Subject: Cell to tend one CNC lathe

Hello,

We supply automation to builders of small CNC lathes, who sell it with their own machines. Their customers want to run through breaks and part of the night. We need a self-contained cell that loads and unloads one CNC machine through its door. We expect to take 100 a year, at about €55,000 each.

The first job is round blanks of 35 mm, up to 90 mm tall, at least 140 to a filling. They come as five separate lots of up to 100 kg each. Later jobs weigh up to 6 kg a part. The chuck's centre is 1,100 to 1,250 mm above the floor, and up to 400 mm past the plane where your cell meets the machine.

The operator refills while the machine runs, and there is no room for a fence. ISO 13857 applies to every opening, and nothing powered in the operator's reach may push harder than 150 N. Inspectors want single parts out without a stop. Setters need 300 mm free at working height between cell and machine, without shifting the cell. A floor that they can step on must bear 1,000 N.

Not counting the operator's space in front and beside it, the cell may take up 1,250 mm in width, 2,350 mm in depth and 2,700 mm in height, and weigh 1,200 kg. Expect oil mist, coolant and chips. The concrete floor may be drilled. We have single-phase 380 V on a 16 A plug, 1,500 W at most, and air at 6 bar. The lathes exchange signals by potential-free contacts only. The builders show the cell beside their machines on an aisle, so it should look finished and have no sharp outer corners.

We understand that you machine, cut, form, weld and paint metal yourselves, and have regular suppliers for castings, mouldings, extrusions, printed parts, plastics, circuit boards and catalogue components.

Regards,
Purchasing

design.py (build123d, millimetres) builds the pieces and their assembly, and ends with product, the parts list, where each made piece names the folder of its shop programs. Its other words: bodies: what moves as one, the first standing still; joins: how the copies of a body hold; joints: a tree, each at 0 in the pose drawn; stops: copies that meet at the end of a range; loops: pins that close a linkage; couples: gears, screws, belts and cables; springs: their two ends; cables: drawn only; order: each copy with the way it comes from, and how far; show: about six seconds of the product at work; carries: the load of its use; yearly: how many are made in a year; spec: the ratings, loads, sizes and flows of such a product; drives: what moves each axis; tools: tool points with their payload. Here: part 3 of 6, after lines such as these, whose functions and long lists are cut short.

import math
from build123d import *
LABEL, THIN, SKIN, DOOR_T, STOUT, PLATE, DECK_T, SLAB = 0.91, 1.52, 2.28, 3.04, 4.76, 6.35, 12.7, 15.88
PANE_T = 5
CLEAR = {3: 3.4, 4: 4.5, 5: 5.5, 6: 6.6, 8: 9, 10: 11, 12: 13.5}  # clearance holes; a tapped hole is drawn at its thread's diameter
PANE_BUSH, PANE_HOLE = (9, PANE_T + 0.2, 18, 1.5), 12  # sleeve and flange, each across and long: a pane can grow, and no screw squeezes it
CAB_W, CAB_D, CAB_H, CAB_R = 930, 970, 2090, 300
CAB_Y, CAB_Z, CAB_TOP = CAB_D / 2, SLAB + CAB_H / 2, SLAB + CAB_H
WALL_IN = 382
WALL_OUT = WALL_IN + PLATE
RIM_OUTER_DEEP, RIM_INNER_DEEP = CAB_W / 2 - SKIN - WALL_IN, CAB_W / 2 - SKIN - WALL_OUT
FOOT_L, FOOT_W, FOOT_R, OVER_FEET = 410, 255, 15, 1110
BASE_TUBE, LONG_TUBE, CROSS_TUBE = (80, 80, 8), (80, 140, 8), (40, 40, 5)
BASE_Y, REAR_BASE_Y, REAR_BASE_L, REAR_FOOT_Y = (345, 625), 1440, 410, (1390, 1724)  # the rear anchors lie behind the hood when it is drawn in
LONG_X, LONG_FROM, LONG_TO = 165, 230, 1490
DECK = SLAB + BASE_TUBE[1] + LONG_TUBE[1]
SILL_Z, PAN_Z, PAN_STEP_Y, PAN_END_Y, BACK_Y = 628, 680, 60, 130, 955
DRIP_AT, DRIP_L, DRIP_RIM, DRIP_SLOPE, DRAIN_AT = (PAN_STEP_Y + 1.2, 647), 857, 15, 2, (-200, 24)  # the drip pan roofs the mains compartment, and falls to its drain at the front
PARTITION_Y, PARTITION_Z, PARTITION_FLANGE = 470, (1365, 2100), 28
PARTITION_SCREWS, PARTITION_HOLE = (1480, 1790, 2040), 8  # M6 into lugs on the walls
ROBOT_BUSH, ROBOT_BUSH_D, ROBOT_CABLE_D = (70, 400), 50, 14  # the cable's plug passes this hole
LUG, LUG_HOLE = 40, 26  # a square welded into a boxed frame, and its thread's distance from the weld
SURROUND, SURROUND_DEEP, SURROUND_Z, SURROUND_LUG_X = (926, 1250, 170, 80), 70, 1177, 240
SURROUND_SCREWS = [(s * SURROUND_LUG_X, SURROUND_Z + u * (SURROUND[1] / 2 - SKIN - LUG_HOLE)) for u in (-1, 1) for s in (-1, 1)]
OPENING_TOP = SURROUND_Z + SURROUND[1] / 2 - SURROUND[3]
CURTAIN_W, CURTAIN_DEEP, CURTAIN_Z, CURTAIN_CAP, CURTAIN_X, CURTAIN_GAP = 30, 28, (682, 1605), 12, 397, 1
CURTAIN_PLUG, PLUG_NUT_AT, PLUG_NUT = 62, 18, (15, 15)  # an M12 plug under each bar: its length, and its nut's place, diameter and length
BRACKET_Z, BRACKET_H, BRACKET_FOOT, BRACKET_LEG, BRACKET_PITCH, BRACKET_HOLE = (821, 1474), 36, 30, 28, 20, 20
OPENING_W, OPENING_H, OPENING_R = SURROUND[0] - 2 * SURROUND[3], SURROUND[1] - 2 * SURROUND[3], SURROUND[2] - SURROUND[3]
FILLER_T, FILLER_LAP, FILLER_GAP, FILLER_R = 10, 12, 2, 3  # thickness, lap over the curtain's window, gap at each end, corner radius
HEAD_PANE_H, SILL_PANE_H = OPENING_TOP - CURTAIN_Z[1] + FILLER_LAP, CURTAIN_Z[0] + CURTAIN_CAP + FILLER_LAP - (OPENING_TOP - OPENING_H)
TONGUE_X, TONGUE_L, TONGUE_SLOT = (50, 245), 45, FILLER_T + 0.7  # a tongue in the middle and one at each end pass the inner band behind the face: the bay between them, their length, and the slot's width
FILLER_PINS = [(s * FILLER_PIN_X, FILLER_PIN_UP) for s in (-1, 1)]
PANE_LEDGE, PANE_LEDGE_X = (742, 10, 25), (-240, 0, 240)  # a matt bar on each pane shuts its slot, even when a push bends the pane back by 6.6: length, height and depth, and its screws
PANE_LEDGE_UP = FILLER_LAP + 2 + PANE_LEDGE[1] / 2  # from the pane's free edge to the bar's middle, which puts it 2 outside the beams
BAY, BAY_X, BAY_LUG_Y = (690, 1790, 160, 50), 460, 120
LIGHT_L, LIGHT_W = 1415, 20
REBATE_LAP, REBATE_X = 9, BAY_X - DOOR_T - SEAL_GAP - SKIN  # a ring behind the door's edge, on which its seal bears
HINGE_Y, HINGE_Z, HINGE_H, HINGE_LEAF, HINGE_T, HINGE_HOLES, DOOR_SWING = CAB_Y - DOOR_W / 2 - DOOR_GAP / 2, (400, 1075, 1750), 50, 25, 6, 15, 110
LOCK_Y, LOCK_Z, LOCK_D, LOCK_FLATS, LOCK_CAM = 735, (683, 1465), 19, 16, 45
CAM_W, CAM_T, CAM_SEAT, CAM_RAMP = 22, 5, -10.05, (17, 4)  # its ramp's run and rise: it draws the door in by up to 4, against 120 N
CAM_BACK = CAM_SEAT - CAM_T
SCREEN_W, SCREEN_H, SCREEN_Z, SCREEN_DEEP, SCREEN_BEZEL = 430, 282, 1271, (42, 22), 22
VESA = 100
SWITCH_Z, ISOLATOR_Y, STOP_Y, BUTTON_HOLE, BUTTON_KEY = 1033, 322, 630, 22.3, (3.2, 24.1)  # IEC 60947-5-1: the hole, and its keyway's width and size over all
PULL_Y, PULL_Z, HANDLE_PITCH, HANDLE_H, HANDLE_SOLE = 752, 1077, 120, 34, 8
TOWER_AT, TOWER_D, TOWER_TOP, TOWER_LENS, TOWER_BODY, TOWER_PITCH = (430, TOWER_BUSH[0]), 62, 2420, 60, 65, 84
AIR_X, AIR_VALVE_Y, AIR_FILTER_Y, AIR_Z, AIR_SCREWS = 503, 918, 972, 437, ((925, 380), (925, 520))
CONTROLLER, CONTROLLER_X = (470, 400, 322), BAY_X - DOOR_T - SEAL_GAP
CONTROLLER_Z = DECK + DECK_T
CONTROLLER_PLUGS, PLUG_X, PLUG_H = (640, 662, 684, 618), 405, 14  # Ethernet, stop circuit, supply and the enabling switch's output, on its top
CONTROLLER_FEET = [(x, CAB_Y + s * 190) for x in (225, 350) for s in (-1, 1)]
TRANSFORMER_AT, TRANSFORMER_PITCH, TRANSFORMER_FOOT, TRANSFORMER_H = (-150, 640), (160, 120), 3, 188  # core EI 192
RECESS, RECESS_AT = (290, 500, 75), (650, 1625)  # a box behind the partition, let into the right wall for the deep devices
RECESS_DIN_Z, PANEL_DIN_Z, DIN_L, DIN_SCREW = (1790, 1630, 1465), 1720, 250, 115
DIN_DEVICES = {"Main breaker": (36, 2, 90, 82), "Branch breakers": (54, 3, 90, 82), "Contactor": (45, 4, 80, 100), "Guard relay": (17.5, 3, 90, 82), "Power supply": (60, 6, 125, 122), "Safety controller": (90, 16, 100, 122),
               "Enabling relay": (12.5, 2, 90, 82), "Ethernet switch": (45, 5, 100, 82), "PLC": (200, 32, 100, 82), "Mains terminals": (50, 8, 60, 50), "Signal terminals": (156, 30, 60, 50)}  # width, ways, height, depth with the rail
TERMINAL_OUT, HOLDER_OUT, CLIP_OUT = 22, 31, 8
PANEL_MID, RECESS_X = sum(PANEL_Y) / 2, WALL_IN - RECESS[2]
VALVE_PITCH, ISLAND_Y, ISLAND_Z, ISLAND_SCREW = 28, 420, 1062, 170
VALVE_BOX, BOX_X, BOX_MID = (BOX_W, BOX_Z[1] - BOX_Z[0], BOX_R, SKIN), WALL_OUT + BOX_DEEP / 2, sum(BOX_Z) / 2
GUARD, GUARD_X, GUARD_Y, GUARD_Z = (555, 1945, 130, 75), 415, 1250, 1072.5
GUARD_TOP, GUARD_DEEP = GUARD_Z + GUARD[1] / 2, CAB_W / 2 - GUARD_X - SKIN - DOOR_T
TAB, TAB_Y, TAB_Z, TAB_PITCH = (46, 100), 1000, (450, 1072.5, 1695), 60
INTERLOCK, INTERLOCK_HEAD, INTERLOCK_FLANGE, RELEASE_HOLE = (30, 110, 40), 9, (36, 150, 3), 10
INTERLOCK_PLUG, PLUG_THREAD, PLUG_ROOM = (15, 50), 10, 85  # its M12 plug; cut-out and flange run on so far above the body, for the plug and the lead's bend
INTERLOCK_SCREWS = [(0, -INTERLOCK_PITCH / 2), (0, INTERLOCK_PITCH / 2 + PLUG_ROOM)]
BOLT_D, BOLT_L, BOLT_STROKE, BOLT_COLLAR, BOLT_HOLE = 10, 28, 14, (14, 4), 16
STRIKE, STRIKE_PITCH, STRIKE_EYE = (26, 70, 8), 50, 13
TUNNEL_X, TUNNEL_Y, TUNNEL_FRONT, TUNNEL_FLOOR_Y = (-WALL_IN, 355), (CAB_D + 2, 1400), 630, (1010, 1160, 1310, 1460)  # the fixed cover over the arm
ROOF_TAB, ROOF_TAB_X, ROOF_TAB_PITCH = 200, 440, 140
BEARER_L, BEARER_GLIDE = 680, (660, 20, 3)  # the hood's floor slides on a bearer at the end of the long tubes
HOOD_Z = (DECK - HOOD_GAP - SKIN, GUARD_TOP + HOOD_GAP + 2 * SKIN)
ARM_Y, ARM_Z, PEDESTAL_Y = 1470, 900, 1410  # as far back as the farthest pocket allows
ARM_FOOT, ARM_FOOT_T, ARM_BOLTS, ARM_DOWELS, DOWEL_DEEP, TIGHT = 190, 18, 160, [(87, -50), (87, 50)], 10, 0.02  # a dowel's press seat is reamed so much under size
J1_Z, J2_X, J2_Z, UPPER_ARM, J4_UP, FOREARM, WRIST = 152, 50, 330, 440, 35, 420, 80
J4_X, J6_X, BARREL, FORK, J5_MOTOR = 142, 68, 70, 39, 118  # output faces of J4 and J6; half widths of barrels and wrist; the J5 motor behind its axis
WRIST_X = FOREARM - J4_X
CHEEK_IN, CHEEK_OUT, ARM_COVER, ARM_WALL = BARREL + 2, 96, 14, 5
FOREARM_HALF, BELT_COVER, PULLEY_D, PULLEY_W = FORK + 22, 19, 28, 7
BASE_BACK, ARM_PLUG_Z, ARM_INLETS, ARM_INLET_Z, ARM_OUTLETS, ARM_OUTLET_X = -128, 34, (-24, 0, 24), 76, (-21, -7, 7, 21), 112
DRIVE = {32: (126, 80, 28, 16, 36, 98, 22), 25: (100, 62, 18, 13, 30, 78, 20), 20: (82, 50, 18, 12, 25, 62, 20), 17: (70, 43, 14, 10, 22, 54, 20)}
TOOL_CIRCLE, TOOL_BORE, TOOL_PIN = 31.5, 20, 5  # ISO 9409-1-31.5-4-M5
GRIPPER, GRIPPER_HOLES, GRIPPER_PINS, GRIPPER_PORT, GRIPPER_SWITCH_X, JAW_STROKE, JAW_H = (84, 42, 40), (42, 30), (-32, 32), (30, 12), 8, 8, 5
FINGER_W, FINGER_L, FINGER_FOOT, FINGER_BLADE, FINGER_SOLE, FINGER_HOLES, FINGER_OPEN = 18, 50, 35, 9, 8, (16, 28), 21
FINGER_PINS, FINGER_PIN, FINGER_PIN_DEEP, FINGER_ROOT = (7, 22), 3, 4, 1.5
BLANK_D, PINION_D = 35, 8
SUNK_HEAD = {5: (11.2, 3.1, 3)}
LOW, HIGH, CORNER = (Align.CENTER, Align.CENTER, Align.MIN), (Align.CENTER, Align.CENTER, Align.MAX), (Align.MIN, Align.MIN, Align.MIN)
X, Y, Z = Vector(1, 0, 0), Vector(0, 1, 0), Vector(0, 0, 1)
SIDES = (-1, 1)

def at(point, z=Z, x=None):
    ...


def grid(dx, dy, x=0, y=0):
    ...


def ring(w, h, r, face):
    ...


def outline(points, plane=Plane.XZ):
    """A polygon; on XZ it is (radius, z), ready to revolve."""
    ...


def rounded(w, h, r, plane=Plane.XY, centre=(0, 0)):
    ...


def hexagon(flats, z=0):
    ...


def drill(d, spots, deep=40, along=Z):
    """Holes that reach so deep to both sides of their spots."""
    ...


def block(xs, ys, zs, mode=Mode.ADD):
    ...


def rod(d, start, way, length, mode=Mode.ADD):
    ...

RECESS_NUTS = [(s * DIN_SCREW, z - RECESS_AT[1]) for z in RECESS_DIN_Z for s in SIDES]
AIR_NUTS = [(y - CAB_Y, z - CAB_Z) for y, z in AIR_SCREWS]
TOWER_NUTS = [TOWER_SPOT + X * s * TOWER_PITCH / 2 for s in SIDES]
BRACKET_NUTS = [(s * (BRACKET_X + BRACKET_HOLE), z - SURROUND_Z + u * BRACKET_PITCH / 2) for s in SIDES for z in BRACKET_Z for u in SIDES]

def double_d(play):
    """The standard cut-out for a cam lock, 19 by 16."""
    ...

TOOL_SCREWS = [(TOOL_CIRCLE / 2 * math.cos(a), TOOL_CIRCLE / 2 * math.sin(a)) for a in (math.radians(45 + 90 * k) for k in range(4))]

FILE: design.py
# ======== Bought: the door's fittings
def hinge_leaf(side, knuckles):
    """x points out of the door and z along the pin; the door's leaf lies at +y."""
    block((-HINGE_T, 0), (side * 5.5, side * HINGE_LEAF), (-HINGE_H / 2, HINGE_H / 2))
    for low, high in knuckles:
        block((-HINGE_T, 0), (0, side * 5.5), (low, high))
        rod(10, (0, 0, low), Z, high - low)
    with Locations(*[at((0, side * HINGE_HOLES, s * HINGE_HOLES), X) for s in SIDES]):
        CounterSinkHole(CLEAR[5] / 2, SUNK_HEAD[5][0] / 2, depth=HINGE_T, counter_sink_angle=90)


def make_hinge_frame_leaf():
    with BuildPart() as leaf:
        hinge_leaf(-1, [(-HINGE_H / 2, -12.6), (12.6, HINGE_H / 2)])
        rod(4, (0, 0, -13), Z, 26)
    return leaf.part


def make_hinge_door_leaf():
    with BuildPart() as leaf:
        hinge_leaf(1, [(-12.5, 12.5)])
        drill(4.1, [(0, 0)])
    return leaf.part


def make_lock_barrel():
    with BuildPart() as barrel:
        revolve(outline([(0, 0), (14, 0), (13, 4), (10, 5), (0, 5)]))
        extrude(double_d(0), amount=-10)
        drill(12.1, [(0, 0)])
        extrude(outline([(-1, -1), (8.5, -1), (8.5, 8.5), (-1, 8.5)], Plane.XY.offset(0.5)), amount=2.2, dir=Z, mode=Mode.SUBTRACT)  # a quarter turn's room for the stop pin
    return barrel.part


def make_lock_plug():
    with BuildPart() as plug:
        rod(12, (0, 0, 4.5), -Z, 4.5 - CAM_SEAT)
        block((0, 8), (-1, 1), (0.6, 2.6))
        block((-4, 4), (-4, 4), (CAM_BACK + 1, CAM_SEAT))  # short of the cam's back, so the screw clamps the cam
        block((-3.5, 3.5), (-3.5, 3.5), (3, 4.5), Mode.SUBTRACT)  # for the square key
        drill(5, [(0, 0, CAM_BACK)], 9)
    return plug.part


def make_lock_cam():
    """Its edge at -y leads as it shuts: the ramp there rides up behind the rebate, and the flat after it holds the door on its seals."""
    grip, crank, (run, rise) = REBATE_X - BAY_X, (15, 20), CAM_RAMP
    face = [(-7, CAM_SEAT), (crank[0], CAM_SEAT), (crank[1], grip), (LOCK_CAM, grip)]
    with BuildPart() as cam:
        extrude(outline([*face, *((x, z - CAM_T) for x, z in reversed(face))]), amount=CAM_W / 2, both=True)
        extrude(outline([(-CAM_W / 2, grip), (-CAM_W / 2, grip - rise), (run - CAM_W / 2, grip)], Plane.YZ.offset(LOCK_CAM)), amount=LOCK_CAM - crank[1], dir=-X, mode=Mode.SUBTRACT)
        block((-4, 4), (-4, 4), (CAM_BACK, CAM_SEAT), Mode.SUBTRACT)
    return cam.part


def screen_face():
    """The tilted front of the touch PC."""
    return Plane((0, 0, sum(SCREEN_DEEP) / 2), x_dir=X, z_dir=(0, SCREEN_DEEP[0] - SCREEN_DEEP[1], SCREEN_H))


def make_touch_pc():
    glass = (SCREEN_W - 2 * SCREEN_BEZEL, SCREEN_H - 2 * SCREEN_BEZEL)
    with BuildPart() as case:
        extrude(rounded(SCREEN_W, SCREEN_H, 18), amount=SCREEN_DEEP[0] + 1)
        split(bisect_by=screen_face(), keep=Keep.BOTTOM)
        fillet(case.faces().sort_by(Axis.Z)[-1].edges(), 5)
        extrude(rounded(*glass, 3, screen_face()), amount=-3, mode=Mode.SUBTRACT)
        extrude(screen_face() * ring(SCREEN_W - 14, SCREEN_H - 14, 11, 1.5), amount=-1, mode=Mode.SUBTRACT)  # the seam between console and bezel
        drill(4, grid(VESA, VESA), 8)  # VESA 100
    return case.part


def make_touch_glass():
    with BuildPart() as glass:
        extrude(rounded(SCREEN_W - 2 * SCREEN_BEZEL, SCREEN_H - 2 * SCREEN_BEZEL, 3, screen_face().offset(-3)), amount=2)
    return glass.part


def neck_key():
    """On a switch's neck, for the keyway in the door."""
    block((0.1 - BUTTON_KEY[0] / 2, BUTTON_KEY[0] / 2 - 0.1), (0, BUTTON_KEY[1] - BUTTON_HOLE / 2 - 0.3), (-2.5, 0))


def make_isolator_plate():
    with BuildPart() as plate:
        extrude(rounded(67, 67, 4), amount=8)
        rod(22, (0, 0, 0), -Z, 14)
        neck_key()
    return plate.part


def make_isolator_knob():
    with BuildPart() as knob:
        revolve(outline([(0, 8), (31, 8), (30, 28), (26.5, 28), (26, 14), (0, 14)]))
        extrude(rounded(13, 54, 6, Plane.XY.offset(14)), amount=22)
    return knob.part


def make_contact_block(w, h, deep):
    """Behind the door, screwed onto a switch's neck."""
    with BuildPart() as contacts:
        rod(30, (0, 0, -DOOR_T), -Z, 8)
        extrude(rounded(w, h, 3, Plane.XY.offset(-DOOR_T - 8)), amount=8 - deep)
        drill(22, [(0, 0)], 14)
    return contacts.part


def make_stop_collar():
    with BuildPart() as collar:
        revolve(outline([(0, -14), (11, -14), (11, 0), (30, 0), (30, 1.5), (16, 1.5), (15, 20), (0, 20)]))
        neck_key()
    return collar.part


def make_stop_head():
    with BuildPart() as head:
        revolve(outline([(0, 20), (11, 20), (11, 25), (20, 27), (20, 37), (17, 40), (0, 41)]))
    return head.part


def make_light_bar():
    """Its lens stands in the slot; z points out."""
    with BuildPart() as bar:
        with BuildSketch():
            SlotOverall(LIGHT_L - 0.6, LIGHT_W - 0.6)
        extrude(amount=SKIN)
        Box(LIGHT_L + 15, LIGHT_W + 10, 8, align=HIGH)
    return bar.part


INTERLOCK_SOCKET = Vector(0, INTERLOCK[1] / 2, GUARD_X - ROOF_TAB_X)


def make_guard_lock():
    """z = 0 bears on the guard's back, and z points at the sliding door. It is plugged outside the frame, and goes in with its lead; its flange covers the opening."""
    wide, high, deep = INTERLOCK
    seat = INTERLOCK_HEAD - BOLT_L - BOLT_COLLAR[1]
    with BuildPart() as lock:
        extrude(rounded(wide, high, 3, Plane.XY.offset(-deep)), amount=deep + INTERLOCK_HEAD)
        extrude(rounded(INTERLOCK_FLANGE[0], INTERLOCK_FLANGE[1] + PLUG_ROOM, 4, centre=(0, PLUG_ROOM / 2)), amount=INTERLOCK_FLANGE[2])
        rod(12, INTERLOCK_SOCKET, Y, PLUG_THREAD)  # IEC 61076-2-101, M12 x 1
        block((wide / 2, wide / 2 + 22), (-15, 15), (PANE_T + 1, INTERLOCK_HEAD))  # the escape release, which is reached from inside the cell
        rod(8, (-wide / 2, 0, -DOOR_T - GUARD_DEEP / 2), X, 6, Mode.SUBTRACT)  # for the key that releases it from outside
        rod(BOLT_D + 0.1, (0, 0, seat), Z, deep, Mode.SUBTRACT)
        rod(BOLT_COLLAR[0] + 0.2, (0, 0, seat), Z, BOLT_COLLAR[1] + BOLT_STROKE, Mode.SUBTRACT)
        drill(CLEAR[5], INTERLOCK_SCREWS)
    return lock.part


def make_guard_lock_plug():
    """Its nut stands on z = 0, and the lead leaves along z."""
    d, long = INTERLOCK_PLUG
    with BuildPart() as plug:
        revolve(outline([(0, 0), (d / 2, 0), (d / 2, long - 15), (4, long), (0, long)]))
        drill(12, [(0, 0)], PLUG_THREAD)
    return plug.part


def make_guard_lock_bolt():
    """Drawn back."""
    with BuildPart() as bolt:
        rod(BOLT_D, (0, 0, INTERLOCK_HEAD), -Z, BOLT_L)
        chamfer(bolt.edges().sort_by(Axis.Z)[-1], 1.5)
        rod(BOLT_COLLAR[0], (0, 0, INTERLOCK_HEAD - BOLT_L), -Z, BOLT_COLLAR[1])
    return bolt.part


def make_door_strike():
    with BuildPart() as strike:
        extrude(rounded(*STRIKE[:2], 3), amount=STRIKE[2])
        drill(STRIKE_EYE, [(0, 0)])
        with Locations(*[(0, s * STRIKE_PITCH / 2, STRIKE[2]) for s in SIDES]):
            CounterBoreHole(CLEAR[5] / 2, 5.2, STRIKE[2] / 2)
    return strike.part


# ======== Bought: light curtain, tower and air unit
def make_curtain_bar():
    """Its window looks along -x; z = 0 is its middle."""
    half = (CURTAIN_Z[1] - CURTAIN_Z[0]) / 2
    with BuildPart() as bar:
        extrude(rounded(CURTAIN_W, CURTAIN_DEEP, 3, Plane.XY.offset(CURTAIN_CAP - half)), amount=2 * half - CURTAIN_CAP)
        block((-CURTAIN_W, 1.5 - CURTAIN_W / 2), (-10, 10), (-half, half), Mode.SUBTRACT)
        for s in SIDES:
            block((CURTAIN_W / 2 - 1.5, CURTAIN_W), (s * 5, s * 7), (-half, half), Mode.SUBTRACT)
        drill(4, [(CURTAIN_W / 2, 0, z - sum(CURTAIN_Z) / 2 + s * BRACKET_PITCH / 2) for z in BRACKET_Z for s in SIDES], 8, X)
    return bar.part


def make_curtain_receiver():
    with BuildPart() as bar:
        add(mirror(make_curtain_bar(), Plane.YZ, mode=Mode.PRIVATE))
    return bar.part


def make_curtain_window():
    """The dark window, with both end caps and the M12 plug."""
    half = (CURTAIN_Z[1] - CURTAIN_Z[0]) / 2
    with BuildPart() as window:
        block((-CURTAIN_W / 2, 1.5 - CURTAIN_W / 2), (-10, 10), (CURTAIN_CAP - half, half))
        extrude(rounded(CURTAIN_W, CURTAIN_DEEP, 3, Plane.XY.offset(-half)), amount=CURTAIN_CAP)
        extrude(rounded(CURTAIN_W, CURTAIN_DEEP, 3, Plane.XY.offset(half)), amount=2)
        revolve(outline([(0, -half), (7.5, -half), (7.5, -half - PLUG_NUT_AT), (6, -half - PLUG_NUT_AT), (6, -half - 42), (3.5, -half - CURTAIN_PLUG), (0, -half - CURTAIN_PLUG)]))
    return window.part


def make_curtain_plug_nut():
    with BuildPart() as nut:
        rod(PLUG_NUT[0], (0, 0, 0), -Z, PLUG_NUT[1])
        chamfer(nut.edges().filter_by(GeomType.CIRCLE), 0.8)
        with PolarLocations(PLUG_NUT[0] / 2, 16):
            Box(0.8, 0.8, 2 * PLUG_NUT[1], mode=Mode.SUBTRACT)  # its knurl
        drill(12, [(0, 0)])
    return nut.part


TOWER_BASE = TOWER_TOP - CAB_TOP - 3 * TOWER_LENS


def make_tower_foot():
    """Foot, folding joint and black body; the joint's axis is x."""
    with BuildPart() as foot:
        extrude(rounded(44, TOWER_PITCH + 16, 8), amount=5)
        rod(26, (0, 0, 5), Z, 12)
        for x, w in ((-21, 13.4), (-7, 14), (7.6, 13.4)):
            rod(48, (x, 0, 38), X, w)
        rod(36, (-20, 0, 38), X, 40)
        rod(20, (0, 0, 50), Z, 25)
        rod(TOWER_D, (0, 0, TOWER_BASE), -Z, TOWER_BODY)
        with Locations((0, 0, TOWER_BASE - TOWER_BODY)):
            with PolarLocations(TOWER_D / 2 - 7, 4, start_angle=45):
                Cylinder(3, 2, align=HIGH)  # the screws that hold the body on its pole
        extrude(Plane.YZ * Pos(0, 38) * hexagon(8, 21), amount=-3, mode=Mode.SUBTRACT)  # the joint's clamp bolt
        drill(CLEAR[4], [(0, s * TOWER_PITCH / 2) for s in SIDES], 6)
    return foot.part


def make_tower_lens():
    r = TOWER_D / 2
    with BuildPart() as lens:
        revolve(outline([(0, 0), (r - 1, 0), (r, 1.5), (r, TOWER_LENS - 1.5), (r - 1, TOWER_LENS), (0, TOWER_LENS)]))
        with Locations((0, 0, TOWER_LENS / 2)):
            with PolarLocations(r, 36):
                Box(0.8, 1.5, TOWER_LENS - 8, mode=Mode.SUBTRACT)  # its ribs
    return lens.part


AIR_OUT, AIR_SPAN = AIR_X - CAB_W / 2, AIR_FILTER_Y - AIR_VALVE_Y


def make_air_unit():
    """Shut-off valve and filter regulator, with the outlet at +y; the origin is on the valve's axis."""
    with BuildPart() as unit:
        extrude(rounded(50, 46, 10, Plane.XY.offset(-33)), amount=64)
        extrude(rounded(48, 46, 10, Plane.XY.offset(-28), (0, AIR_SPAN)), amount=58)
        rod(40, (0, AIR_SPAN, 30), Z, 20)
        rod(32, (0, AIR_SPAN, 50), Z, 42)
        with Locations((0, AIR_SPAN, 62)):
            with PolarLocations(16.5, 12):
                Cylinder(1.8, 30, align=LOW, mode=Mode.SUBTRACT)  # the knob's flutes
        for y in (-8, 4):
            block((23, 25), (y, y + 4), (-24, 24), Mode.SUBTRACT)  # grooves in the valve's body
        rod(22, (0, -26, 0), Y, AIR_SPAN + 62)
        extrude(Plane.XZ * hexagon(19, 26), amount=8, dir=-Y)
        rod(12, (0, -34, 0), -Y, 18)
        drill(7.2, [(0, -52, 0)], 24, Y)  # the inlet: a G1/4 nipple for a quick coupling of size 7.2
        block((-25, -15), (10, 40), (-15, 15))
    return unit.part


def make_air_unit_bracket():
    screws = [(-AIR_OUT, y - AIR_VALVE_Y, z - AIR_Z) for y, z in AIR_SCREWS]
    with BuildPart() as bracket:
        block((-AIR_OUT, -25), (10, 40), (-15, 15))
        block((-AIR_OUT, 4 - AIR_OUT), (-5, 40), (screws[0][2] - 9, screws[1][2] + 9))
        drill(CLEAR[5], screws, 5, X)
    return bracket.part


def make_air_valve_knob():
    with BuildPart() as knob:
        revolve(outline([(0, 31), (22, 31), (21, 44), (0, 44)]))
        extrude(rounded(42, 16, 6, Plane.XY.offset(44)), amount=18)
        drill(7, [(12, 0, 54)], 10, Y)  # for a padlock
    return knob.part


def make_filter_bowl():
    with BuildPart() as bowl:
        revolve(outline([(0, -108), (6, -108), (6, -96), (15, -92), (20, -80), (20, -28), (17.5, -28), (17.5, -79), (13, -89), (0, -92)]))
        with Locations((0, 0, -58)):
            with PolarLocations(20, 6):
                Box(2, 9, 36, mode=Mode.SUBTRACT)  # the windows of its guard
    return bowl.part


def make_gauge_case():
    with BuildPart() as case:
        revolve(outline([(0, 0), (8, 0), (8, 16), (21, 18), (21, 46), (19.5, 46), (19.5, 43), (0, 43)]))
    return case.part


def make_gauge_dial():
    with BuildPart() as dial:
        rod(39, (0, 0, 43), Z, 2)
        with Locations((0, 0, 45)):
            with PolarLocations(16, 11, start_angle=-45, angular_range=270, endpoint=True):
                Box(4, 0.8, 0.6, mode=Mode.SUBTRACT)
        block((-1, 1), (-3, 14), (45, 45.6))
    return dial.part


# ======== Bought: the arm's controller. Its front is drawn in the cell's y and z, with z = 0 on the door of its case
FAN_AT, FAN_D, OPERATOR_AT, OPERATOR = (362, 480), 124, (525, 575), (170, 100)
FAN_SCREWS, FAN_GUARD_EAR = ((425, 546), (291, 422)), 74
ROBOT_PLUG_Y = 690


def screw_head(spot):
    """A pan head with a cross recess, on a face that looks along z."""
    with Locations(spot):
        Cone(4, 3, 2.5, align=LOW)
        with Locations((0, 0, 2.5)):
            Box(4, 1, 2, mode=Mode.SUBTRACT)
            Box(1, 4, 2, mode=Mode.SUBTRACT)


def make_controller_case():
    w, h, deep = CONTROLLER
    with BuildPart() as case:
        block((CAB_Y - w / 2, CAB_Y + w / 2), (CONTROLLER_Z, CONTROLLER_Z + h), (-deep, 0))
        block((CAB_Y - w / 2 + 2, CAB_Y + w / 2 - 2), (CONTROLLER_Z + 12, CONTROLLER_Z + h - 2), (2 - deep, -2), Mode.SUBTRACT)
        with BuildSketch():
            with Locations((FAN_AT[0], 600), (FAN_AT[0] - 5, 358)):
                with GridLocations(9.5, 1, 14, 1):
                    Rectangle(4.5, 36)
            with Locations(FAN_AT):
                Circle(FAN_D / 2 - 4)
        extrude(amount=-2, mode=Mode.SUBTRACT)
        for z in (412, 558):  # seams of the fan unit
            block((CAB_Y - w / 2, 438), (z, z + 1.2), (-0.8, 0), Mode.SUBTRACT)
        block((436.8, 438), (412, 558), (-0.8, 0), Mode.SUBTRACT)
        for y, z in FAN_SCREWS:
            screw_head((y, z, 0))
        for y in CONTROLLER_PLUGS:
            rod(16, (y, CONTROLLER_Z + h, PLUG_X - CONTROLLER_X), Y, PLUG_H)
        rod(36, (ROBOT_PLUG_Y, ROBOT_BUSH[1], -deep), -Z, PLUG_H)
        drill(8, [(y, CONTROLLER_Z, x - CONTROLLER_X) for x, y in CONTROLLER_FEET], 11, Y)
    return case.part


def make_controller_fan():
    with BuildPart() as fan:
        Box(FAN_D, FAN_D, 30, align=HIGH)
        drill(FAN_D - 8, [(0, 0)])
        rod(44, (0, 0, -2), -Z, 28)
        with Locations((0, 0, -28.5)):
            Box(FAN_D, 5, 3)
        with Locations((0, 0, -13)):
            with PolarLocations(37, 7):
                Box(36, 26, 1.5, rotation=(40, 0, 0))
    return fan.part


def make_fan_guard():
    with BuildPart() as guard:
        with BuildSketch(Plane.XY.offset(1.5)):
            for r in range(FAN_D // 2 + 2, 20, -7):
                Circle(r)
                Circle(r - 2, mode=Mode.SUBTRACT)
            Circle(16)
        extrude(amount=2)
        with PolarLocations(0, 2, start_angle=45, angular_range=180):
            Box(FAN_D + 32, 5, 2.5, align=LOW)
        for s in SIDES:
            ear = Vector(s * FAN_GUARD_EAR, 0).rotate(Axis.Z, -45)
            rod(10, ear, Z, 2.5)
            screw_head(ear + Z * 2.5)
    return guard.part


def make_operator_panel():
    """With the mode switch and its key."""
    with BuildPart() as panel:
        extrude(rounded(*OPERATOR, 2), amount=1)
        rod(30, (-52, 0, 1), Z, 14)
        block((-53, -51), (-11, 11), (15, 36))
    return panel.part


def make_start_button():
    with BuildPart() as button:
        extrude(rounded(24, 24, 3), amount=12)
    return button.part


def make_controller_stop_collar():
    with BuildPart() as collar:
        revolve(outline([(0, 0), (29, 0), (29, 1.5), (14, 1.5), (14, 12), (0, 12)]))
    return collar.part


def make_controller_stop_head():
    with BuildPart() as head:
        revolve(outline([(0, 12), (15, 12), (17, 16), (17, 29), (14, 32), (0, 33)]))
    return head.part


def make_breaker_handle():
    with BuildPart() as handle:
        extrude(rounded(78, 86, 4), amount=7)
        rod(60, (0, 0, 7), Z, 12)
        extrude(rounded(62, 14, 6, Plane.XY.offset(19)), amount=20)
    return handle.part


def make_port_cap():
    with BuildPart() as cap:
        extrude(rounded(42, 50, 7), amount=12)
    return cap.part


def make_controller_lock():
    with BuildPart() as lock:
        revolve(outline([(0, 0), (14, 0), (12, 4), (0, 4)]))
        block((-1, 1), (-8, 8), (2, 4), Mode.SUBTRACT)
    return lock.part


def make_servo_amplifier():
    """Six axes on a finned heat sink, on the case's back wall."""
    with BuildPart() as amplifier:
        Box(380, 260, 10, align=LOW)
        with Locations((0, 0, 10)):
            with GridLocations(20, 1, 19, 1):
                Box(4, 260, 40, align=LOW)
        with Locations((0, 0, 50)):
            Box(380, 260, 45, align=LOW)
    return amplifier.part


def make_main_board():
    """On the inside of the case's door."""
    with BuildPart() as board:
        with Locations(*grid(220, 180)):
            Cylinder(4, 10, align=LOW)
        with Locations((0, 0, 10)):
            Box(240, 200, 1.6, align=LOW)
            with GridLocations(70, 80, 3, 2):
                Box(36, 36, 8, align=LOW)
    return board.part


# ======== Bought: electrics and valves
def make_transformer():
    with BuildPart() as transformer:
        Box(192, 150, TRANSFORMER_FOOT, align=LOW)
        block((-96, 96), (-40, 40), (TRANSFORMER_FOOT, TRANSFORMER_FOOT + 160))
        extrude(rounded(126, 146, 25, Plane.XY.offset(TRANSFORMER_FOOT + 33)), amount=94)
        block((-50, 50), (-15, 15), (TRANSFORMER_FOOT + 160, TRANSFORMER_H))
        drill(CLEAR[8], grid(*TRANSFORMER_PITCH), TRANSFORMER_FOOT)
    return transformer.part


def din_section(play):
    return outline([(-13.5 - play, 0), (13.5 + play, 0), (13.5 + play, 6.5 - play), (17.5 + play, 6.5 - play), (17.5 + play, 7.5), (-17.5 - play, 7.5), (-17.5 - play, 6.5 - play), (-13.5 - play, 6.5 - play)], Plane.YZ)


def make_din_rail():
    """EN 60715, 35 x 7.5."""
    with BuildPart() as rail:
        extrude(din_section(0), amount=DIN_L / 2, both=True)
        block((-DIN_L, DIN_L), (-12.5, 12.5), (1, 8), Mode.SUBTRACT)
        drill(CLEAR[5], [(s * DIN_SCREW, 0) for s in SIDES])
    return rail.part


def make_din_device(name):
    """A modular device on the rail, with a row of terminals above and below."""
    width, ways, high, deep = DIN_DEVICES[name]
    with BuildPart() as device:
        block((-width / 2, width / 2), (-high / 2, high / 2), (4.5, deep - 16))
        block((-width / 2, width / 2), (-22.5, 22.5), (deep - 16, deep))
        extrude(din_section(0), amount=width, both=True, mode=Mode.SUBTRACT)
        terminals = [((k - (ways - 1) / 2) * width / ways, s) for k in range(ways) for s in SIDES]
        drill(3.6, [(x, s * (high / 2 - 5), deep - 16) for x, s in terminals], 4)
        drill(4.2, [(x, s * high / 2, TERMINAL_OUT) for x, s in terminals], 3, Y)
    return device.part


def make_valve_manifold():
    with BuildPart() as manifold:
        Box(2 * ISLAND_SCREW + 20, 60, 22, align=LOW)
        block((ISLAND_SCREW + 10, ISLAND_SCREW + 30), (-30, 30), (0, 46))  # supply block
        with Locations(*[(s * ISLAND_SCREW, 0, 22) for s in SIDES]):
            CounterBoreHole(CLEAR[5] / 2, 5, 15)
    return manifold.part


def make_solenoid_valve():
    """5/3 for a drawer and 5/2 for the gripper, with its two coils at -y and two push-in ports at +y."""
    with BuildPart() as valve:
        block((-11, 11), (-25, 30), (22, 56))
        block((-10, 10), (-50, -25), (26, 52))
        for z in (31, 47):
            rod(11, (0, 30, z), Y, 12)
    return valve.part


def make_spring_valve(outlets):
    """3/2, shut by its spring, with one coil at -y and its 4 mm outlets at +y."""
    with BuildPart() as valve:
        block((-11, 11), (-25, 30), (22, 56))
        block((-10, 10), (-50, -25), (26, 42))
        for x, z in outlets:
            rod(9, (x, 30, z), Y, 12)
    return valve.part


def make_dump_valve():
    """3/2, with its coil at -y, and at +y its silencer and the plug of its spool's sensor."""
    with BuildPart() as valve:
        block((-11, 11), (-25, 30), (22, 56))
        block((-10, 10), (-50, -25), (26, 52))
        rod(10, (0, 30, 31), Y, 12)
        rod(15, (0, 30, 47), Y, 30)
    return valve.part


def make_drawer_regulator():
    with BuildPart() as regulator:
        block((-13, 13), (-25, 30), (22, 50))
        rod(22, (0, 30, 36), Y, 28)  # the sealed knob
        rod(24, (0, 0, 50), Z, 8)  # the gauge
    return regulator.part


def make_pressure_switch():
    with BuildPart() as switch:
        block((ISLAND_SCREW + 10, ISLAND_SCREW + 30), (30, 60), (4, 34))
    return switch.part

# ======== Bought: the six-axis arm
# Each joint is drawn as a hollow motor behind its reducer, without teeth, screws and plugs
def drive_profiles(size):
    """Sections (radius, z) of one joint's parts: the output face is z = 0, and reducer, motor, brake and encoder follow toward -z."""
    outer, cup, bore, wide, long, motor, stack = DRIVE[size]
    r, c, b, m, shaft = outer / 2, cup / 2, bore / 2, motor / 2, bore / 2 + 2.5
    race, k, mid, teeth, gap = (c + r) / 2, 0.4 * (wide - 5), -(wide + 4) / 2, 0.35 * long - long, 0.31 * motor
    front, back = -long, -long - stack - 28
    coil, disc = front - 11, front - stack - 16
    box = lambda r0, r1, z0, z1: [(r0, z0), (r1, z0), (r1, z1), (r0, z1)]
    return {
        "output ring": [(b + 1, 0), (race - 0.5, 0), (race - 0.5, mid + k - 0.45), (race - k - 0.05, mid), (race - 0.5, mid - k + 0.45), (race - 0.5, 0.5 - wide), (c + 1, 0.5 - wide), (c + 1, -4), (b + 1, -4)],
        "crossed rollers": [(race + k, mid), (race, mid + k), (race - k, mid), (race, mid - k)],
        "bearing outer ring": [(race + 2.5, -2), (r, -2), (r, -wide), (race + 0.5, -wide), (race + 0.5, mid - k + 0.5), (race + k, mid), (race + 0.5, mid + k - 0.5), (race + 0.5, -4), (race + 2.5, -4)],
        "lip seal": box(race - 0.48, race + 2.5, -2, -4),
        "circular spline": [(c + 3, -wide), (r, -wide), (r, front), (c + 0.05, front), (c + 0.05, teeth), (c + 3, teeth)],
        "flexspline": [(b + 1, -4), (c, -4), (c, front + 0.5), (c - 0.8, front + 0.5), (c - 0.8, -5.2), (0.6 * c, -5.2), (0.6 * c, -7), (b + 1, -7)],
        "wave generator": box(shaft, c - 0.85, front + 0.5, teeth),
        "motor case": [(shaft + 4, front), (m, front), (m, back - 15), (b + 1, back - 15), (b + 1, back - 13.5), (m - 2, back - 13.5), (m - 2, back - 6), (shaft + 4, back - 6), (shaft + 4, back), (m - 2, back), (m - 2, front - 6), (shaft + 4, front - 6)],
        "ball bearing": box(shaft + 0.02, shaft + 4, front - 0.5, front - 5.5),
        "motor stator": [(gap + 0.4, coil), (gap + 1.5, coil), (gap + 1.5, coil + 3), (m - 3, coil + 3), (m - 3, coil), (m - 2, coil), (m - 2, coil - stack), (m - 3, coil - stack), (m - 3, coil - stack - 3), (gap + 1.5, coil - stack - 3), (gap + 1.5, coil - stack), (gap + 0.4, coil - stack)],
        "motor rotor": [(b, teeth), (shaft, teeth), (shaft, front - 5.55), (shaft + 1.5, front - 5.55), (shaft + 1.5, coil), (gap, coil), (gap, coil - stack), (shaft + 1.5, coil - stack), (shaft + 1.5, disc), (m - 6, disc), (m - 6, disc - 1.5), (shaft + 1.5, disc - 1.5), (shaft + 1.5, back - 0.45), (shaft, back - 0.45), (shaft, back - 10), (b, back - 10)],
        "spring brake": box(shaft + 2.5, m - 2, disc - 1.6, back),
        "encoder disc": box(shaft, 0.65 * m, back - 8, back - 9),
        "encoder board": box(b + 1.5, m - 2, back - 10.8, back - 12),
        "input cover": box(shaft + 4, r, front, front - 6),
        "cable tube": [(b - 1.3, 0), (b + 1, 0), (b + 1, -3.9), (b - 0.5, -3.9), (b - 0.5, back - 15), (b - 1.3, back - 15)],  # it turns with the output, and keeps the harness off the rotor
        "input shaft": [(0, teeth), (shaft, teeth), (shaft, front + 0.5), (shaft + 1.5, front + 0.5), (shaft + 1.5, front - 0.45), (shaft, front - 0.45), (shaft, front - 6.5 - PULLEY_W), (0, front - 6.5 - PULLEY_W)],
    }


def make_drive_part(size, part):
    with BuildPart() as piece:
        revolve(outline(drive_profiles(size)[part]))
    return piece.part


def seat(size, face, way, boss=True):
    """A joint's seat in a link: a bore with a shoulder for the reducer, and room for the motor behind it."""
    outer, _, _, _, long, motor, stack = DRIVE[size]
    start, way = Vector(face) - way * 2, -way
    if boss:
        rod(outer + 6, start, way, long + 3)
    rod(outer, start, way, long - 2, Mode.SUBTRACT)
    rod(motor + 3, start, way, long + stack + 43, Mode.SUBTRACT)


def hub(centre):
    """The hollow pivot at a barrel's far side, through which the harness passes."""
    rod(50, Vector(centre) - Y * (BARREL - 6), -Y, 20)
    rod(38, Vector(centre) - Y * (BARREL - 8), -Y, 24, Mode.SUBTRACT)


def lofted(rows, wall=0):
    """Along x, through rows of x, width, height, corner radius and the height of the middle."""
    return Solid.make_loft([rounded(w - 2 * wall, h - 2 * wall, r - wall, Plane.YZ.offset(x), (0, z)).wire() for x, w, h, r, z in rows])


def make_arm_base():
    top = J1_Z - 2
    with BuildPart() as base:
        extrude(rounded(ARM_FOOT, ARM_FOOT, 14), amount=ARM_FOOT_T)
        revolve(outline([(0, ARM_FOOT_T), (82, ARM_FOOT_T), (76, 40), (76, top - 3), (73, top), (0, top)]))
        extrude(rounded(104, 84, 10, Plane.YZ, (0, 54)), amount=BASE_BACK)
        revolve(outline([(0, 8), (70, 8), (70, 96), (52, 110), (0, 110)]), mode=Mode.SUBTRACT)
        extrude(rounded(94, 72, 6, Plane.YZ, (0, 54)), amount=BASE_BACK, mode=Mode.SUBTRACT)
        seat(32, (0, 0, J1_Z), Z, False)
        drill(CLEAR[10], grid(ARM_BOLTS, ARM_BOLTS), ARM_FOOT_T)
        drill(8, ARM_DOWELS, 12)
    return base.part


def make_arm_connector_plate():
    with BuildPart() as plate:
        extrude(rounded(104, 84, 10, Plane.YZ.offset(BASE_BACK), (0, 54)), amount=-4)
        extrude(rounded(60, 34, 5, Plane.YZ.offset(BASE_BACK), (0, ARM_PLUG_Z)), amount=-40)  # the robot cable's plug, whose cable leaves downward
        for y in ARM_INLETS:
            rod(12, (BASE_BACK, y, ARM_INLET_Z), -X, 16)
        drill(4.4, [(BASE_BACK, y, ARM_INLET_Z) for y in ARM_INLETS], 20, X)
    return plate.part


def make_arm_turret():
    """Its origin is on the J1 axis, at the arm's foot."""
    rows = [(J1_Z, 148, 148, 72, 0), (175, 144, 146, 68, 0), (235, 128, 128, 46, -20), (J2_Z - 10, 128, 136, 30, -46)]
    upright = Rot(0, -90, 0)
    with BuildPart() as turret:
        add(upright * lofted(rows))
        with Locations(at((J2_X, 0, J2_Z), Y)):
            Cylinder(76, 2 * BARREL)
        add(upright * lofted([(J1_Z + 10, *rows[0][1:]), (180, *rows[1][1:]), *rows[2:]], 6), mode=Mode.SUBTRACT)
        rod(140, (J2_X, 6 - BARREL, J2_Z), Y, 2 * BARREL - 12, Mode.SUBTRACT)
        seat(32, (J2_X, CHEEK_IN, J2_Z), Y)
        hub((J2_X, 0, J2_Z))
        drill(30, [(0, 0, J1_Z)], 12)
    return turret.part


def cheek_outline(inset, y):
    """The upper arm seen from the side, about J2: round at both axes, and waisted between."""
    big, small, waist = 76 - inset, 62 - inset, 50 - inset
    with BuildSketch(Plane.XZ.offset(-y)) as sketch:
        with BuildLine():
            for s in SIDES:
                Spline((s * big, 0), (s * (waist + 4), 170), (s * waist, 290), (s * small, UPPER_ARM), tangents=((0, 1), (0, 1)))
            ThreePointArc((-big, 0), (0, -big), (big, 0))
            ThreePointArc((-small, UPPER_ARM), (0, UPPER_ARM + small), (small, UPPER_ARM))
        make_face()
    return sketch.sketch


def make_upper_arm():
    with BuildPart() as arm:
        for s in SIDES:
            extrude(cheek_outline(0, s * CHEEK_IN), amount=CHEEK_OUT - CHEEK_IN, dir=Y * s)
            extrude(cheek_outline(ARM_WALL, s * (CHEEK_IN + 6)), amount=CHEEK_OUT, dir=Y * s, mode=Mode.SUBTRACT)
        extrude(rounded(88, 122, 30, Plane.XZ, (0, 211)), amount=CHEEK_IN, both=True)
        extrude(rounded(88 - 2 * ARM_WALL, 122 - 2 * ARM_WALL, 25, Plane.XZ, (0, 211)), amount=CHEEK_IN + 6, both=True, mode=Mode.SUBTRACT)
        for z in (0, UPPER_ARM):
            rod(82, (0, -CHEEK_IN, z), -Y, 14)
            rod(72, (0, -CHEEK_IN, z), -Y, 12, Mode.SUBTRACT)
            rod(62, (0, -CHEEK_IN, z), -Y, 14, Mode.SUBTRACT)
            drill(26, [(0, CHEEK_IN, z)], 8, Y)
    return arm.part


def make_upper_arm_cover():
    with BuildPart() as cover:
        extrude(cheek_outline(0, CHEEK_OUT), amount=ARM_COVER, dir=Y)
        fillet(cover.faces().sort_by(Axis.Y)[-1].edges(), 9)
        extrude(cheek_outline(ARM_WALL, CHEEK_OUT), amount=ARM_COVER - 3, dir=Y, mode=Mode.SUBTRACT)
        for x, z in [(s * x, z) for s in SIDES for x, z in ((44, -40), (40, 150), (36, 300), (34, UPPER_ARM + 32))]:
            rod(7, (x, CHEEK_OUT + ARM_COVER, z), Y, 2)  # screw heads
    return cover.part


def make_support_bearing(bore, outer, wide):
    with BuildPart() as bearing:
        rod(outer, (0, 0, 0), Z, wide)
        drill(bore + 0.04, [(0, 0)])
    return bearing.part


def make_arm_elbow():
    """Its origin is on the J3 axis; J4 runs along x, above it."""
    rows = [(-80, 70, 70, 28, 30), (-66, 104, 100, 36, 30), (0, 118, 116, 36, 30), (70, 106, 104, 40, J4_UP), (J4_X - 2, 96, 96, 46, J4_UP)]
    with BuildPart() as elbow:
        add(lofted(rows))
        with Locations(at((0, 0, 0), Y)):
            Cylinder(62, 2 * BARREL)
        add(lofted([(-75, *rows[0][1:]), (-62, *rows[1][1:]), *rows[2:4], (J4_X - 8, *rows[4][1:])], ARM_WALL), mode=Mode.SUBTRACT)
        rod(112, (0, 6 - BARREL, 0), Y, 2 * BARREL - 12, Mode.SUBTRACT)
        seat(25, (0, CHEEK_IN, 0), Y)
        seat(20, (J4_X, 0, J4_UP), X)
        hub((0, 0, 0))
    return elbow.part


def make_forearm():
    """Its origin is on J4's output face; it forks for the wrist."""
    wide, root = 2 * FOREARM_HALF, WRIST_X - J5_MOTOR - 45
    rows = [(0, 94, 94, 45, 0), (30, 97, 92, 40, 0), (80, wide - 8, 86, 22, 0), (root, wide, 84, 8, 0)]
    motor = (WRIST_X - J5_MOTOR, FOREARM_HALF, 0)
    with BuildPart() as forearm:
        add(lofted(rows))
        extrude(rounded(wide, 84, 8, Plane.YZ.offset(root)), amount=WRIST_X - root - 20)
        block((WRIST_X - 20, WRIST_X), (-FOREARM_HALF, FOREARM_HALF), (-42, 42))
        rod(84, (WRIST_X, -FOREARM_HALF, 0), Y, wide)
        add(lofted([(6, *rows[0][1:]), *rows[1:]], 4), mode=Mode.SUBTRACT)
        extrude(rounded(wide - 8, 76, 4, Plane.YZ.offset(root)), amount=WRIST_X - root - 79, mode=Mode.SUBTRACT)
        block((WRIST_X - 75, FOREARM), (-FORK - 2, FORK + 2), (-50, 50), Mode.SUBTRACT)
        drill(DRIVE[17][0], [(WRIST_X, FOREARM_HALF, 0)], 25, Y)
        drill(DRIVE[17][5], [motor], 10, Y)
        rod(32, (WRIST_X, -FORK - 2, 0), -Y, 7, Mode.SUBTRACT)
        drill(26, [(WRIST_X, -FOREARM_HALF, 0)], 25, Y)
        drill(20, [(motor[0], -FOREARM_HALF, 0)], 10, Y)
        drill(18, [(0, 0, 0)], 10, X)
        for y in ARM_OUTLETS:
            rod(9, (ARM_OUTLET_X, y, 41), Z, 11)  # three air outlets and the socket for the hand's switches
        drill(4.4, [(ARM_OUTLET_X, y, 44) for y in ARM_OUTLETS], 10)
    return forearm.part


def make_forearm_cover():
    """About the middle between J5 and its motor."""
    with BuildPart() as cover:
        for inset, mode in ((0, Mode.ADD), (1.5, Mode.SUBTRACT)):
            with BuildSketch(Plane.XZ.offset(-FOREARM_HALF)):
                SlotCenterToCenter(J5_MOTOR, 78 - 2 * inset)
            extrude(amount=BELT_COVER - 2 * inset, dir=Y, mode=mode)
            if not inset:
                fillet(cover.faces().sort_by(Axis.Y)[-1].edges(), 6)
    return cover.part


def make_wrist_pulley():
    with BuildPart() as pulley:
        rod(PULLEY_D, (0, 0, 0), Z, PULLEY_W)
        drill(DRIVE[17][2] + 5, [(0, 0)])
    return pulley.part


def make_wrist_belt():
    with BuildPart() as belt:
        with BuildSketch(Plane.XY.offset(0.5)):
            SlotCenterToCenter(J5_MOTOR, PULLEY_D + 3)
            SlotCenterToCenter(J5_MOTOR, PULLEY_D, mode=Mode.SUBTRACT)
        extrude(amount=PULLEY_W - 1)
    return belt.part


def make_arm_wrist():
    """Its origin is the wrist's centre, with J6 along x."""
    with BuildPart() as wrist:
        rod(82, (0, -FORK, 0), Y, 2 * FORK)
        rod(2 * FORK - 1, (0, 0, 0), X, J6_X - 2)
        rod(74, (0, 4 - FORK, 0), Y, 2 * FORK - 8, Mode.SUBTRACT)
        seat(17, (J6_X, 0, 0), X, False)
        rod(20, (0, -FORK, 0), -Y, 9)
        drill(13, [(0, -FORK, 0)], 10, Y)
    return wrist.part


def make_tool_flange():
    """ISO 9409-1-31.5-4-M5; its face is z = 0."""
    with BuildPart() as flange:
        revolve(outline([(0, J6_X - WRIST), (22, J6_X - WRIST), (22, -7), (20, -6), (20, 0), (0, 0)]))
        drill(TOOL_BORE, [(0, 0)], 6)
        drill(5, TOOL_SCREWS, 8)
        drill(TOOL_PIN, [(TOOL_CIRCLE / 2, 0)], 6)
    return flange.part


# ======== Bought: the hand. The jaws run along x, and z = 0 is the gripper's back
def jaw_section(play):
    top = GRIPPER[2]
    half = [(9 + play, top - 14 - play), (9 + play, top - 7 + play), (6 + play, top - 7 + play), (6 + play, top + JAW_H)]
    return outline(half + [(-y, z) for y, z in reversed(half)], Plane.YZ)


def make_gripper_body():
    long, wide, high = GRIPPER
    with BuildPart() as body:
        Box(long, wide, high, align=LOW)
        chamfer(body.edges().filter_by(Axis.Z), 3)
        extrude(jaw_section(0.05), amount=long, both=True, mode=Mode.SUBTRACT)
        with Locations(*[(*p, high) for p in grid(*GRIPPER_HOLES)]):
            CounterBoreHole(CLEAR[5] / 2, 4.6, high - 21)
        drill(4.1, [(0, 0, high - 14)], 8)  # the pinion's bearing
        drill(TOOL_PIN + TIGHT, [(GRIPPER_PINS[0], 0)], 6)
        with BuildSketch():
            with Locations((GRIPPER_PINS[1], 0)):
                SlotCenterToCenter(1, TOOL_PIN + TIGHT)  # the second dowel only clocks it
        extrude(amount=6, mode=Mode.SUBTRACT)
        for s in SIDES:
            block((s * GRIPPER_SWITCH_X - 2.6, s * GRIPPER_SWITCH_X + 2.6), (-wide / 2, 5 - wide / 2), (0, high), Mode.SUBTRACT)  # sensor slots
            block((s * 20, s * (24 + JAW_STROKE)), (-3, 3), (high - 17, high - 14), Mode.SUBTRACT)  # the stroke's ends
            rod(9, (s * GRIPPER_PORT[0], wide / 2, GRIPPER_PORT[1]), Y, 10)
    return body.part


def make_gripper_jaw():
    """Drawn open; its rack reaches past the other's, to the pinion."""
    high = GRIPPER[2]
    with BuildPart() as jaw:
        extrude(jaw_section(0).moved(Pos(FINGER_OPEN, 0, 0)), amount=FINGER_FOOT, dir=X)
        block((-4, FINGER_OPEN), (PINION_D / 2 + 0.05, 9), (high - 14, high - 7))
        block((20 + JAW_STROKE, 24 + JAW_STROKE), (-2.9, 2.9), (high - 16.5, high - 14))
        drill(5, [(FINGER_OPEN + x, 0, high + JAW_H) for x in FINGER_HOLES], 9)
        drill(FINGER_PIN, [(FINGER_OPEN + x, 0, high + JAW_H) for x in FINGER_PINS], FINGER_PIN_DEEP + 0.5)
    return jaw.part


def make_gripper_pinion():
    # Its teeth, the racks' and the piston aren't drawn
    with BuildPart() as pinion:
        rod(PINION_D, (0, 0, GRIPPER[2] - 14), Z, 7)
        rod(4, (0, 0, GRIPPER[2] - 14), -Z, 8)
    return pinion.part


def make_air_nozzle():
    """z = 0 seats on the adapter's edge; its spout points along the fingers, at +x."""
    with BuildPart() as nozzle:
        rod(5, (0, 0, 0), -Z, 6)
        extrude(hexagon(10), amount=16)
        rod(5, (0, 0, 9), Vector(1, 0, -0.09), 68)
    return nozzle.part


# ======== Where each copy stands, what it moves with, and the order in which it goes in
PLACES, BODIES, JOINS, JOINTS, STOPS, COUPLES, DRIVES, ORDER = {}, {"frame": []}, [], [], [], [], [], []
FAR = 2600  # a move that leaves the whole cell behind
UNDER_SKIRT = (Z * -65, Y * -1200)  # the way to the screws below the deck
OVER_SILL = (Z * 60, Y * -1400)  # and to those behind the sill pane


def put(piece, place, body="frame"):
    PLACES.setdefault(piece, []).append(place)
    BODIES.setdefault(body, []).append(name := f"{piece}-{len(PLACES[piece])}")
    return name


def step(names, *moves):
    """A step of the order, with its moves from the place outward."""
    return {"put": [names] if isinstance(names, str) else list(names), "path": [list(m) for m in moves]}


def each(names, *moves):
    return [step(name, *moves) for name in names]


def group(name, steps, *moves):
    return [{"group": name, "steps": steps}, step("@" + name, *moves)]


def screws(kind, place, spots, body="frame", out=Z, then=(), lock=True):
    """Screws whose heads bear at the spots of a placed piece, as one step; then: their further way out of the cell.
    The arm shakes the whole frame, so they are ordered with a dry nylon locking patch (DIN 267-28); those for earth and for changing an inlay are plain."""
    seats = [place * at(Vector(*spot), out) for spot in spots]
    return step([put(kind + ", thread lock" * lock, s, body) for s in seats], Plane(seats[0]).z_dir * 45, *then)


def join(kind, one, others):
    JOINS.extend([one, other, kind] for other in ([others] if isinstance(others, str) else others))


def snap_in(sheet, bushes):
    join("press", sheet, bushes)  # barbs hold these cable bushes; they are drawn plain


def press_nuts(steps, sheet, nuts, z=0, out=-Z):
    """Self-clinching nuts go into a sheet before its step; nuts: thread -> spots on the face that they stand on."""
    piece, number = sheet.rsplit("-", 1)
    face, body = PLACES[piece][int(number) - 1] * Pos(0, 0, z), next(body for body, names in BODIES.items() if sheet in names)
    join("press", sheet, names := [put(f"Clinch nut M{d}", face * at(Vector(*spot), out), body) for d, spots in nuts.items() for spot in spots])
    k = [s.get("put") for s in steps].index([sheet])
    steps[k:k + 1] = group(f"{piece.lower()} with nuts", [steps[k], step(names, Plane(face * at((0, 0, 0), out)).z_dir * 20)], *steps[k]["path"])


def glaze(piece, place, holes, body="frame"):
    """A pane on a sheet's face, with a flanged bush under each screw."""
    seat, out = place * Pos(0, 0, PANE_BUSH[1]), Plane(place).z_dir
    return [step(put(piece, place, body), out * 200), step([put("Pane bush", seat * Pos(*spot), body) for spot in holes], out * 100), screws("Button screw M5x12", seat * Pos(0, 0, PANE_BUSH[3]), holes, body)]


def joint(name, kind, on, moves, point, axis, span=None, **more):
    JOINTS.append({"name": name, "type": kind, "on": on, "moves": moves, "at": list(Vector(point)), "axis": list(Vector(axis)), **({"range": list(span)} if span else {}), **more})


def stops(name, values, *between):
    STOPS.extend({"joint": name, "at": v, "between": list(between)} for v in values)


def telescopic(on, moves, rails, axis, travel, unlatched=(), buffers=()):
    """Rails side by side, each (its middle beam's body, its centre, beam, fixed bar, moving bar); buffers: bar -> the buffer that it runs out against.
    A beam runs half the way; gives the joints' values when all is run out."""
    # The beams run together with what they carry; they are listed one after the other
    (first, point, beam, _, bar), before, buffers = rails[0], dict(unlatched), dict(buffers)
    for body, centre, middle, fixed, _ in rails:
        joint(body, "slide", on, body, centre, axis, (0, travel / 2), **({"after": before} if before else {}))
        stops(body, [0], middle, fixed)
        stops(body, [travel / 2], buffers.get(fixed, middle), fixed)
        before = before | {body: travel / 2}
    joint(moves, "slide", first, moves, point, axis, (0, travel / 2), after=before)
    stops(moves, [0], beam, bar)
    stops(moves, [travel / 2], buffers.get(bar, beam), bar)
    return dict.fromkeys((*(rail[0] for rail in rails), moves), travel / 2)


def side_plane(x, y=0, z=0, s=1):
    """Looking at the right side (s = 1) the piece's x and y are the cell's y and z."""
    return at((x, y, z), X * s, Y * s)


def front_plane(y, x=0, z=0):
    return at((x, y, z), -Y, X)


def bridge_handle(place, wall, body):
    """Screwed on from the front, with nuts behind a wall so thick."""
    spots, out = [(s * HANDLE_PITCH / 2, 0) for s in SIDES], Plane(place).z_dir
    return [step(put("Bridge handle", place, body), out * 100), screws("Cap screw M6x20", place * Pos(0, 0, HANDLE_SOLE), spots, body),
            step([put("Nut M6", place * at((*spot, -wall), -Z), body) for spot in spots], out * -30, Z * 100)]


def earth_point(place, body="frame"):
    """A ring terminal and a toothed washer under a screw of their own, on a spot that is kept bare."""
    return [*each([put("Earth terminal", place, body), put("Toothed lock washer", place * Pos(0, 0, 0.8), body)], Plane(place).z_dir * 200), screws("Button screw M5x10", place, [(0, 0, 1.4)], body, lock=False)]


def cable_holders(sheet, places, body="frame", piece="Cable holder"):
    join("glue", sheet, names := [put(piece, place, body) for place in places])
    return step(names, Plane(places[0]).z_dir * 200)


def boxed_frame(centre, face, bands, body="frame", nuts=None):
    """A face with its bands, welded as a group; centre: the middle of the face's back. bands: (piece, depth, turns)."""
    first, out = put(face, centre, body), Plane(centre).z_dir
    strips = [put(piece, centre * Pos(0, 0, -deep / 2) * Rot(*turn), body) for piece, deep, turns in bands for turn in turns]
    join("weld", first, strips)  # the butt seams between the bands are welded and ground flush too, but not listed
    steps = [step(first, out * 200), *each(strips, out * -200)]
    if nuts:
        press_nuts(steps, first, nuts)
    return steps, strips


HALVES, QUARTERS = [(0, 0, 0), (0, 0, 180)], [(0, 0, 0), (0, 180, 0), (0, 0, 180), (180, 0, 0)]

# ---- The welded cabinet
feet = [put("Foot", Pos(s * (OVER_FEET - FOOT_W) / 2, CAB_Y, 0) * Rot(0, 0, 90 - 90 * s)) for s in SIDES] + [put("Rear foot", Location())]
base_z = SLAB + BASE_TUBE[1] / 2
base_tubes = [put("Base tube", at((0, y, base_z), X, Y)) for y in BASE_Y] + [put("Rear base tube", at((0, REAR_BASE_Y, base_z), X, Y))]
long_tubes = [put("Long tube", at((s * LONG_X, 0, DECK - LONG_TUBE[1] / 2), Y, -X)) for s in SIDES]
half = CROSS_TUBE[0] / 2
cross_spots = [(SKIN + half, SILL_Z - half, Y), (SKIN + half, OPENING_TOP + half, Y), (BACK_Y - half, DECK + half, -Z), (BACK_Y - half, PAN_Z - half, -Z), (TUNNEL_FRONT + half, GUARD_TOP + SKIN + half, -Y)]
cross_tubes = [put("Cross tube", at((0, y, z), X, turn)) for y, z, turn in cross_spots]
left_wall, right_wall = put("Left wall", side_plane(-WALL_OUT)), put("Right wall", side_plane(WALL_IN))
deck, pad = put("Deck plate", Pos(0, 0, DECK)), put("Pedestal pad", Pos(0, PEDESTAL_Y, DECK))
for tube_name in base_tubes[:2]:
    join("weld", tube_name, feet[:2] + long_tubes + [left_wall, right_wall])
join("weld", base_tubes[2], [feet[2], *long_tubes])
for name in (left_wall, right_wall):
    join("weld", name, cross_tubes)
for name in (deck, pad):
    join("weld", name, long_tubes)
BEARER_TOP = HOOD_Z[0] - BEARER_GLIDE[2]
bearer = put("Hood bearer", at((0, LONG_TO + half, BEARER_TOP - half), X, Y))
join("weld", bearer, long_tubes)
drip_place, recess_place = Pos(0, *DRIP_AT) * Rot(DRIP_SLOPE, 0, 0), side_plane(RECESS_X, *RECESS_AT)
front_belly, rear_belly, drip, recess = put("Front belly", Pos(0, 0, DECK)), put("Rear belly", Pos(0, 0, DECK)), put("Drip pan", drip_place), put("Electrical box", recess_place)
for name in (left_wall, right_wall):
    join("weld", name, [front_belly, rear_belly, drip])
join("weld", drip, cross_tubes[3])
join("weld", recess, right_wall)
wall_lugs = {s: [put("Wall lug", at((s * WALL_IN, PARTITION_Y + THIN, z), Y, X * -s)) for z in PARTITION_SCREWS] for s in SIDES}
for s, wall in zip(SIDES, (left_wall, right_wall)):
    for lug in wall_lugs[s]:
        join("weld", lug, wall)
box_bands = [put("Valve box band", side_plane(BOX_X, CAB_Y, BOX_MID) * Rot(a, 0, 0)) for a in (0, 180)]
join("weld", right_wall, box_bands)
join("weld", *box_bands)
steps = [step(recess, X * -100, Y * 1400)]
press_nuts(steps, recess, {5: RECESS_NUTS})
ORDER += [step(feet, Z * 100), step(base_tubes, Z * 300), step(long_tubes, Z * 400), step(bearer, Y * 300), step([deck, pad], Z * 400), step(left_wall, Z * FAR), step(cross_tubes, Z * 20, X * 1200),
          step([front_belly, rear_belly, drip], X * 1200), step(right_wall, X * 600), *steps, *(step(wall_lugs[s], X * s * -20, Y * -900) for s in SIDES), *each(box_bands, X * 300)]

tabs, TAB_PLACES = [], {-1: [side_plane(-WALL_OUT, CAB_D, z) for z in TAB_Z], 1: [side_plane(GUARD_X - PLATE, CAB_D, z) for z in TAB_Z]}
for s, wall in zip(SIDES, (left_wall, right_wall)):
    outer = [("Rim tower band" if s > 0 else "Rim outer band", RIM_OUTER_DEEP, QUARTERS[:1]), ("Rim outer band", RIM_OUTER_DEEP, QUARTERS[1:])]
    steps, strips = boxed_frame(side_plane(s * (CAB_W / 2 - SKIN), CAB_Y, CAB_Z, s), "Right rim face" if s > 0 else "Left rim face", [*outer, ("Rim inner band", RIM_INNER_DEEP, QUARTERS)],
                                nuts={5: AIR_NUTS} if s > 0 else None)
    if s > 0:
        press_nuts(steps, strips[0], {4: TOWER_NUTS}, out=-Y)
    join("weld", wall, strips)
    for place, k in zip(TAB_PLACES[s], (3, 0, 0) if s > 0 else (2, 1, 1)):
        tabs.append(put("Guard tab", place))
        join("weld", tabs[-1], strips[k])
    ORDER += group("right rim" if s > 0 else "left rim", steps, X * s * 600)
shell, skirt = put("Roof shell", Location()), put("Front skirt", Location())
for name in (shell, skirt):
    join("weld", name, [left_wall, right_wall])
wall_face = side_plane(WALL_OUT)
tab_screws = [(TAB_Y - CAB_D, s * TAB_PITCH / 2) for s in SIDES]
ORDER += [step(shell, (Z - Y) * 900), step(skirt, Y * -600), step(tabs, Y * 1000)]

# ---- Front surround, with the light curtain
steps, strips = boxed_frame(front_plane(SKIN - SURROUND_DEEP, 0, SURROUND_Z), "Surround face", [("Surround outer band", SURROUND_DEEP - SKIN, HALVES), ("Surround inner band", SURROUND_DEEP - SKIN, HALVES)], nuts={4: BRACKET_NUTS})
fillers = []
for piece, up, high in (("Head pane", Z, HEAD_PANE_H), ("Sill pane", -Z, SILL_PANE_H)):
    edge = at(Vector(0, SKIN - SURROUND_DEEP, SURROUND_Z) + up * OPENING_H / 2, Y, up.cross(Y))
    for x, _ in FILLER_PINS:
        place = edge * at((x, SKIN, TONGUE_SLOT), Z, Y)
        steps.append(step(lug := put("Lug", place), Y * 200))
        join("weld", lug, strips[2 + (place.position.X < 0)])
    fillers += [step(put(piece, edge), up * -2 * OPENING_R, Y * -200), screws("Cap screw M6x16", edge * Pos(0, 0, TONGUE_SLOT + PLATE), FILLER_PINS),
                step(put("Pane ledge", edge * Pos(0, PANE_LEDGE_UP - high, 0)), Y * -200), screws("Button screw M5x20", edge * Pos(0, PANE_LEDGE_UP - high, FILLER_T), [(x, 0) for x in PANE_LEDGE_X])]
for x, z in SURROUND_SCREWS:
    inward = Z * math.copysign(1, SURROUND_Z - z)
    steps.append(step(lug := put("Lug", at(Vector(x, 0, z) - inward * LUG_HOLE, -Y, inward)), Y * 200))
    join("weld", lug, strips[x < 0])
steps += fillers  # once the surround is coated
ORDER += [*group("surround", steps, Y * -500), screws("Cap screw M6x10", Location(), [(x, SKIN, z) for x, z in SURROUND_SCREWS], out=Y)]
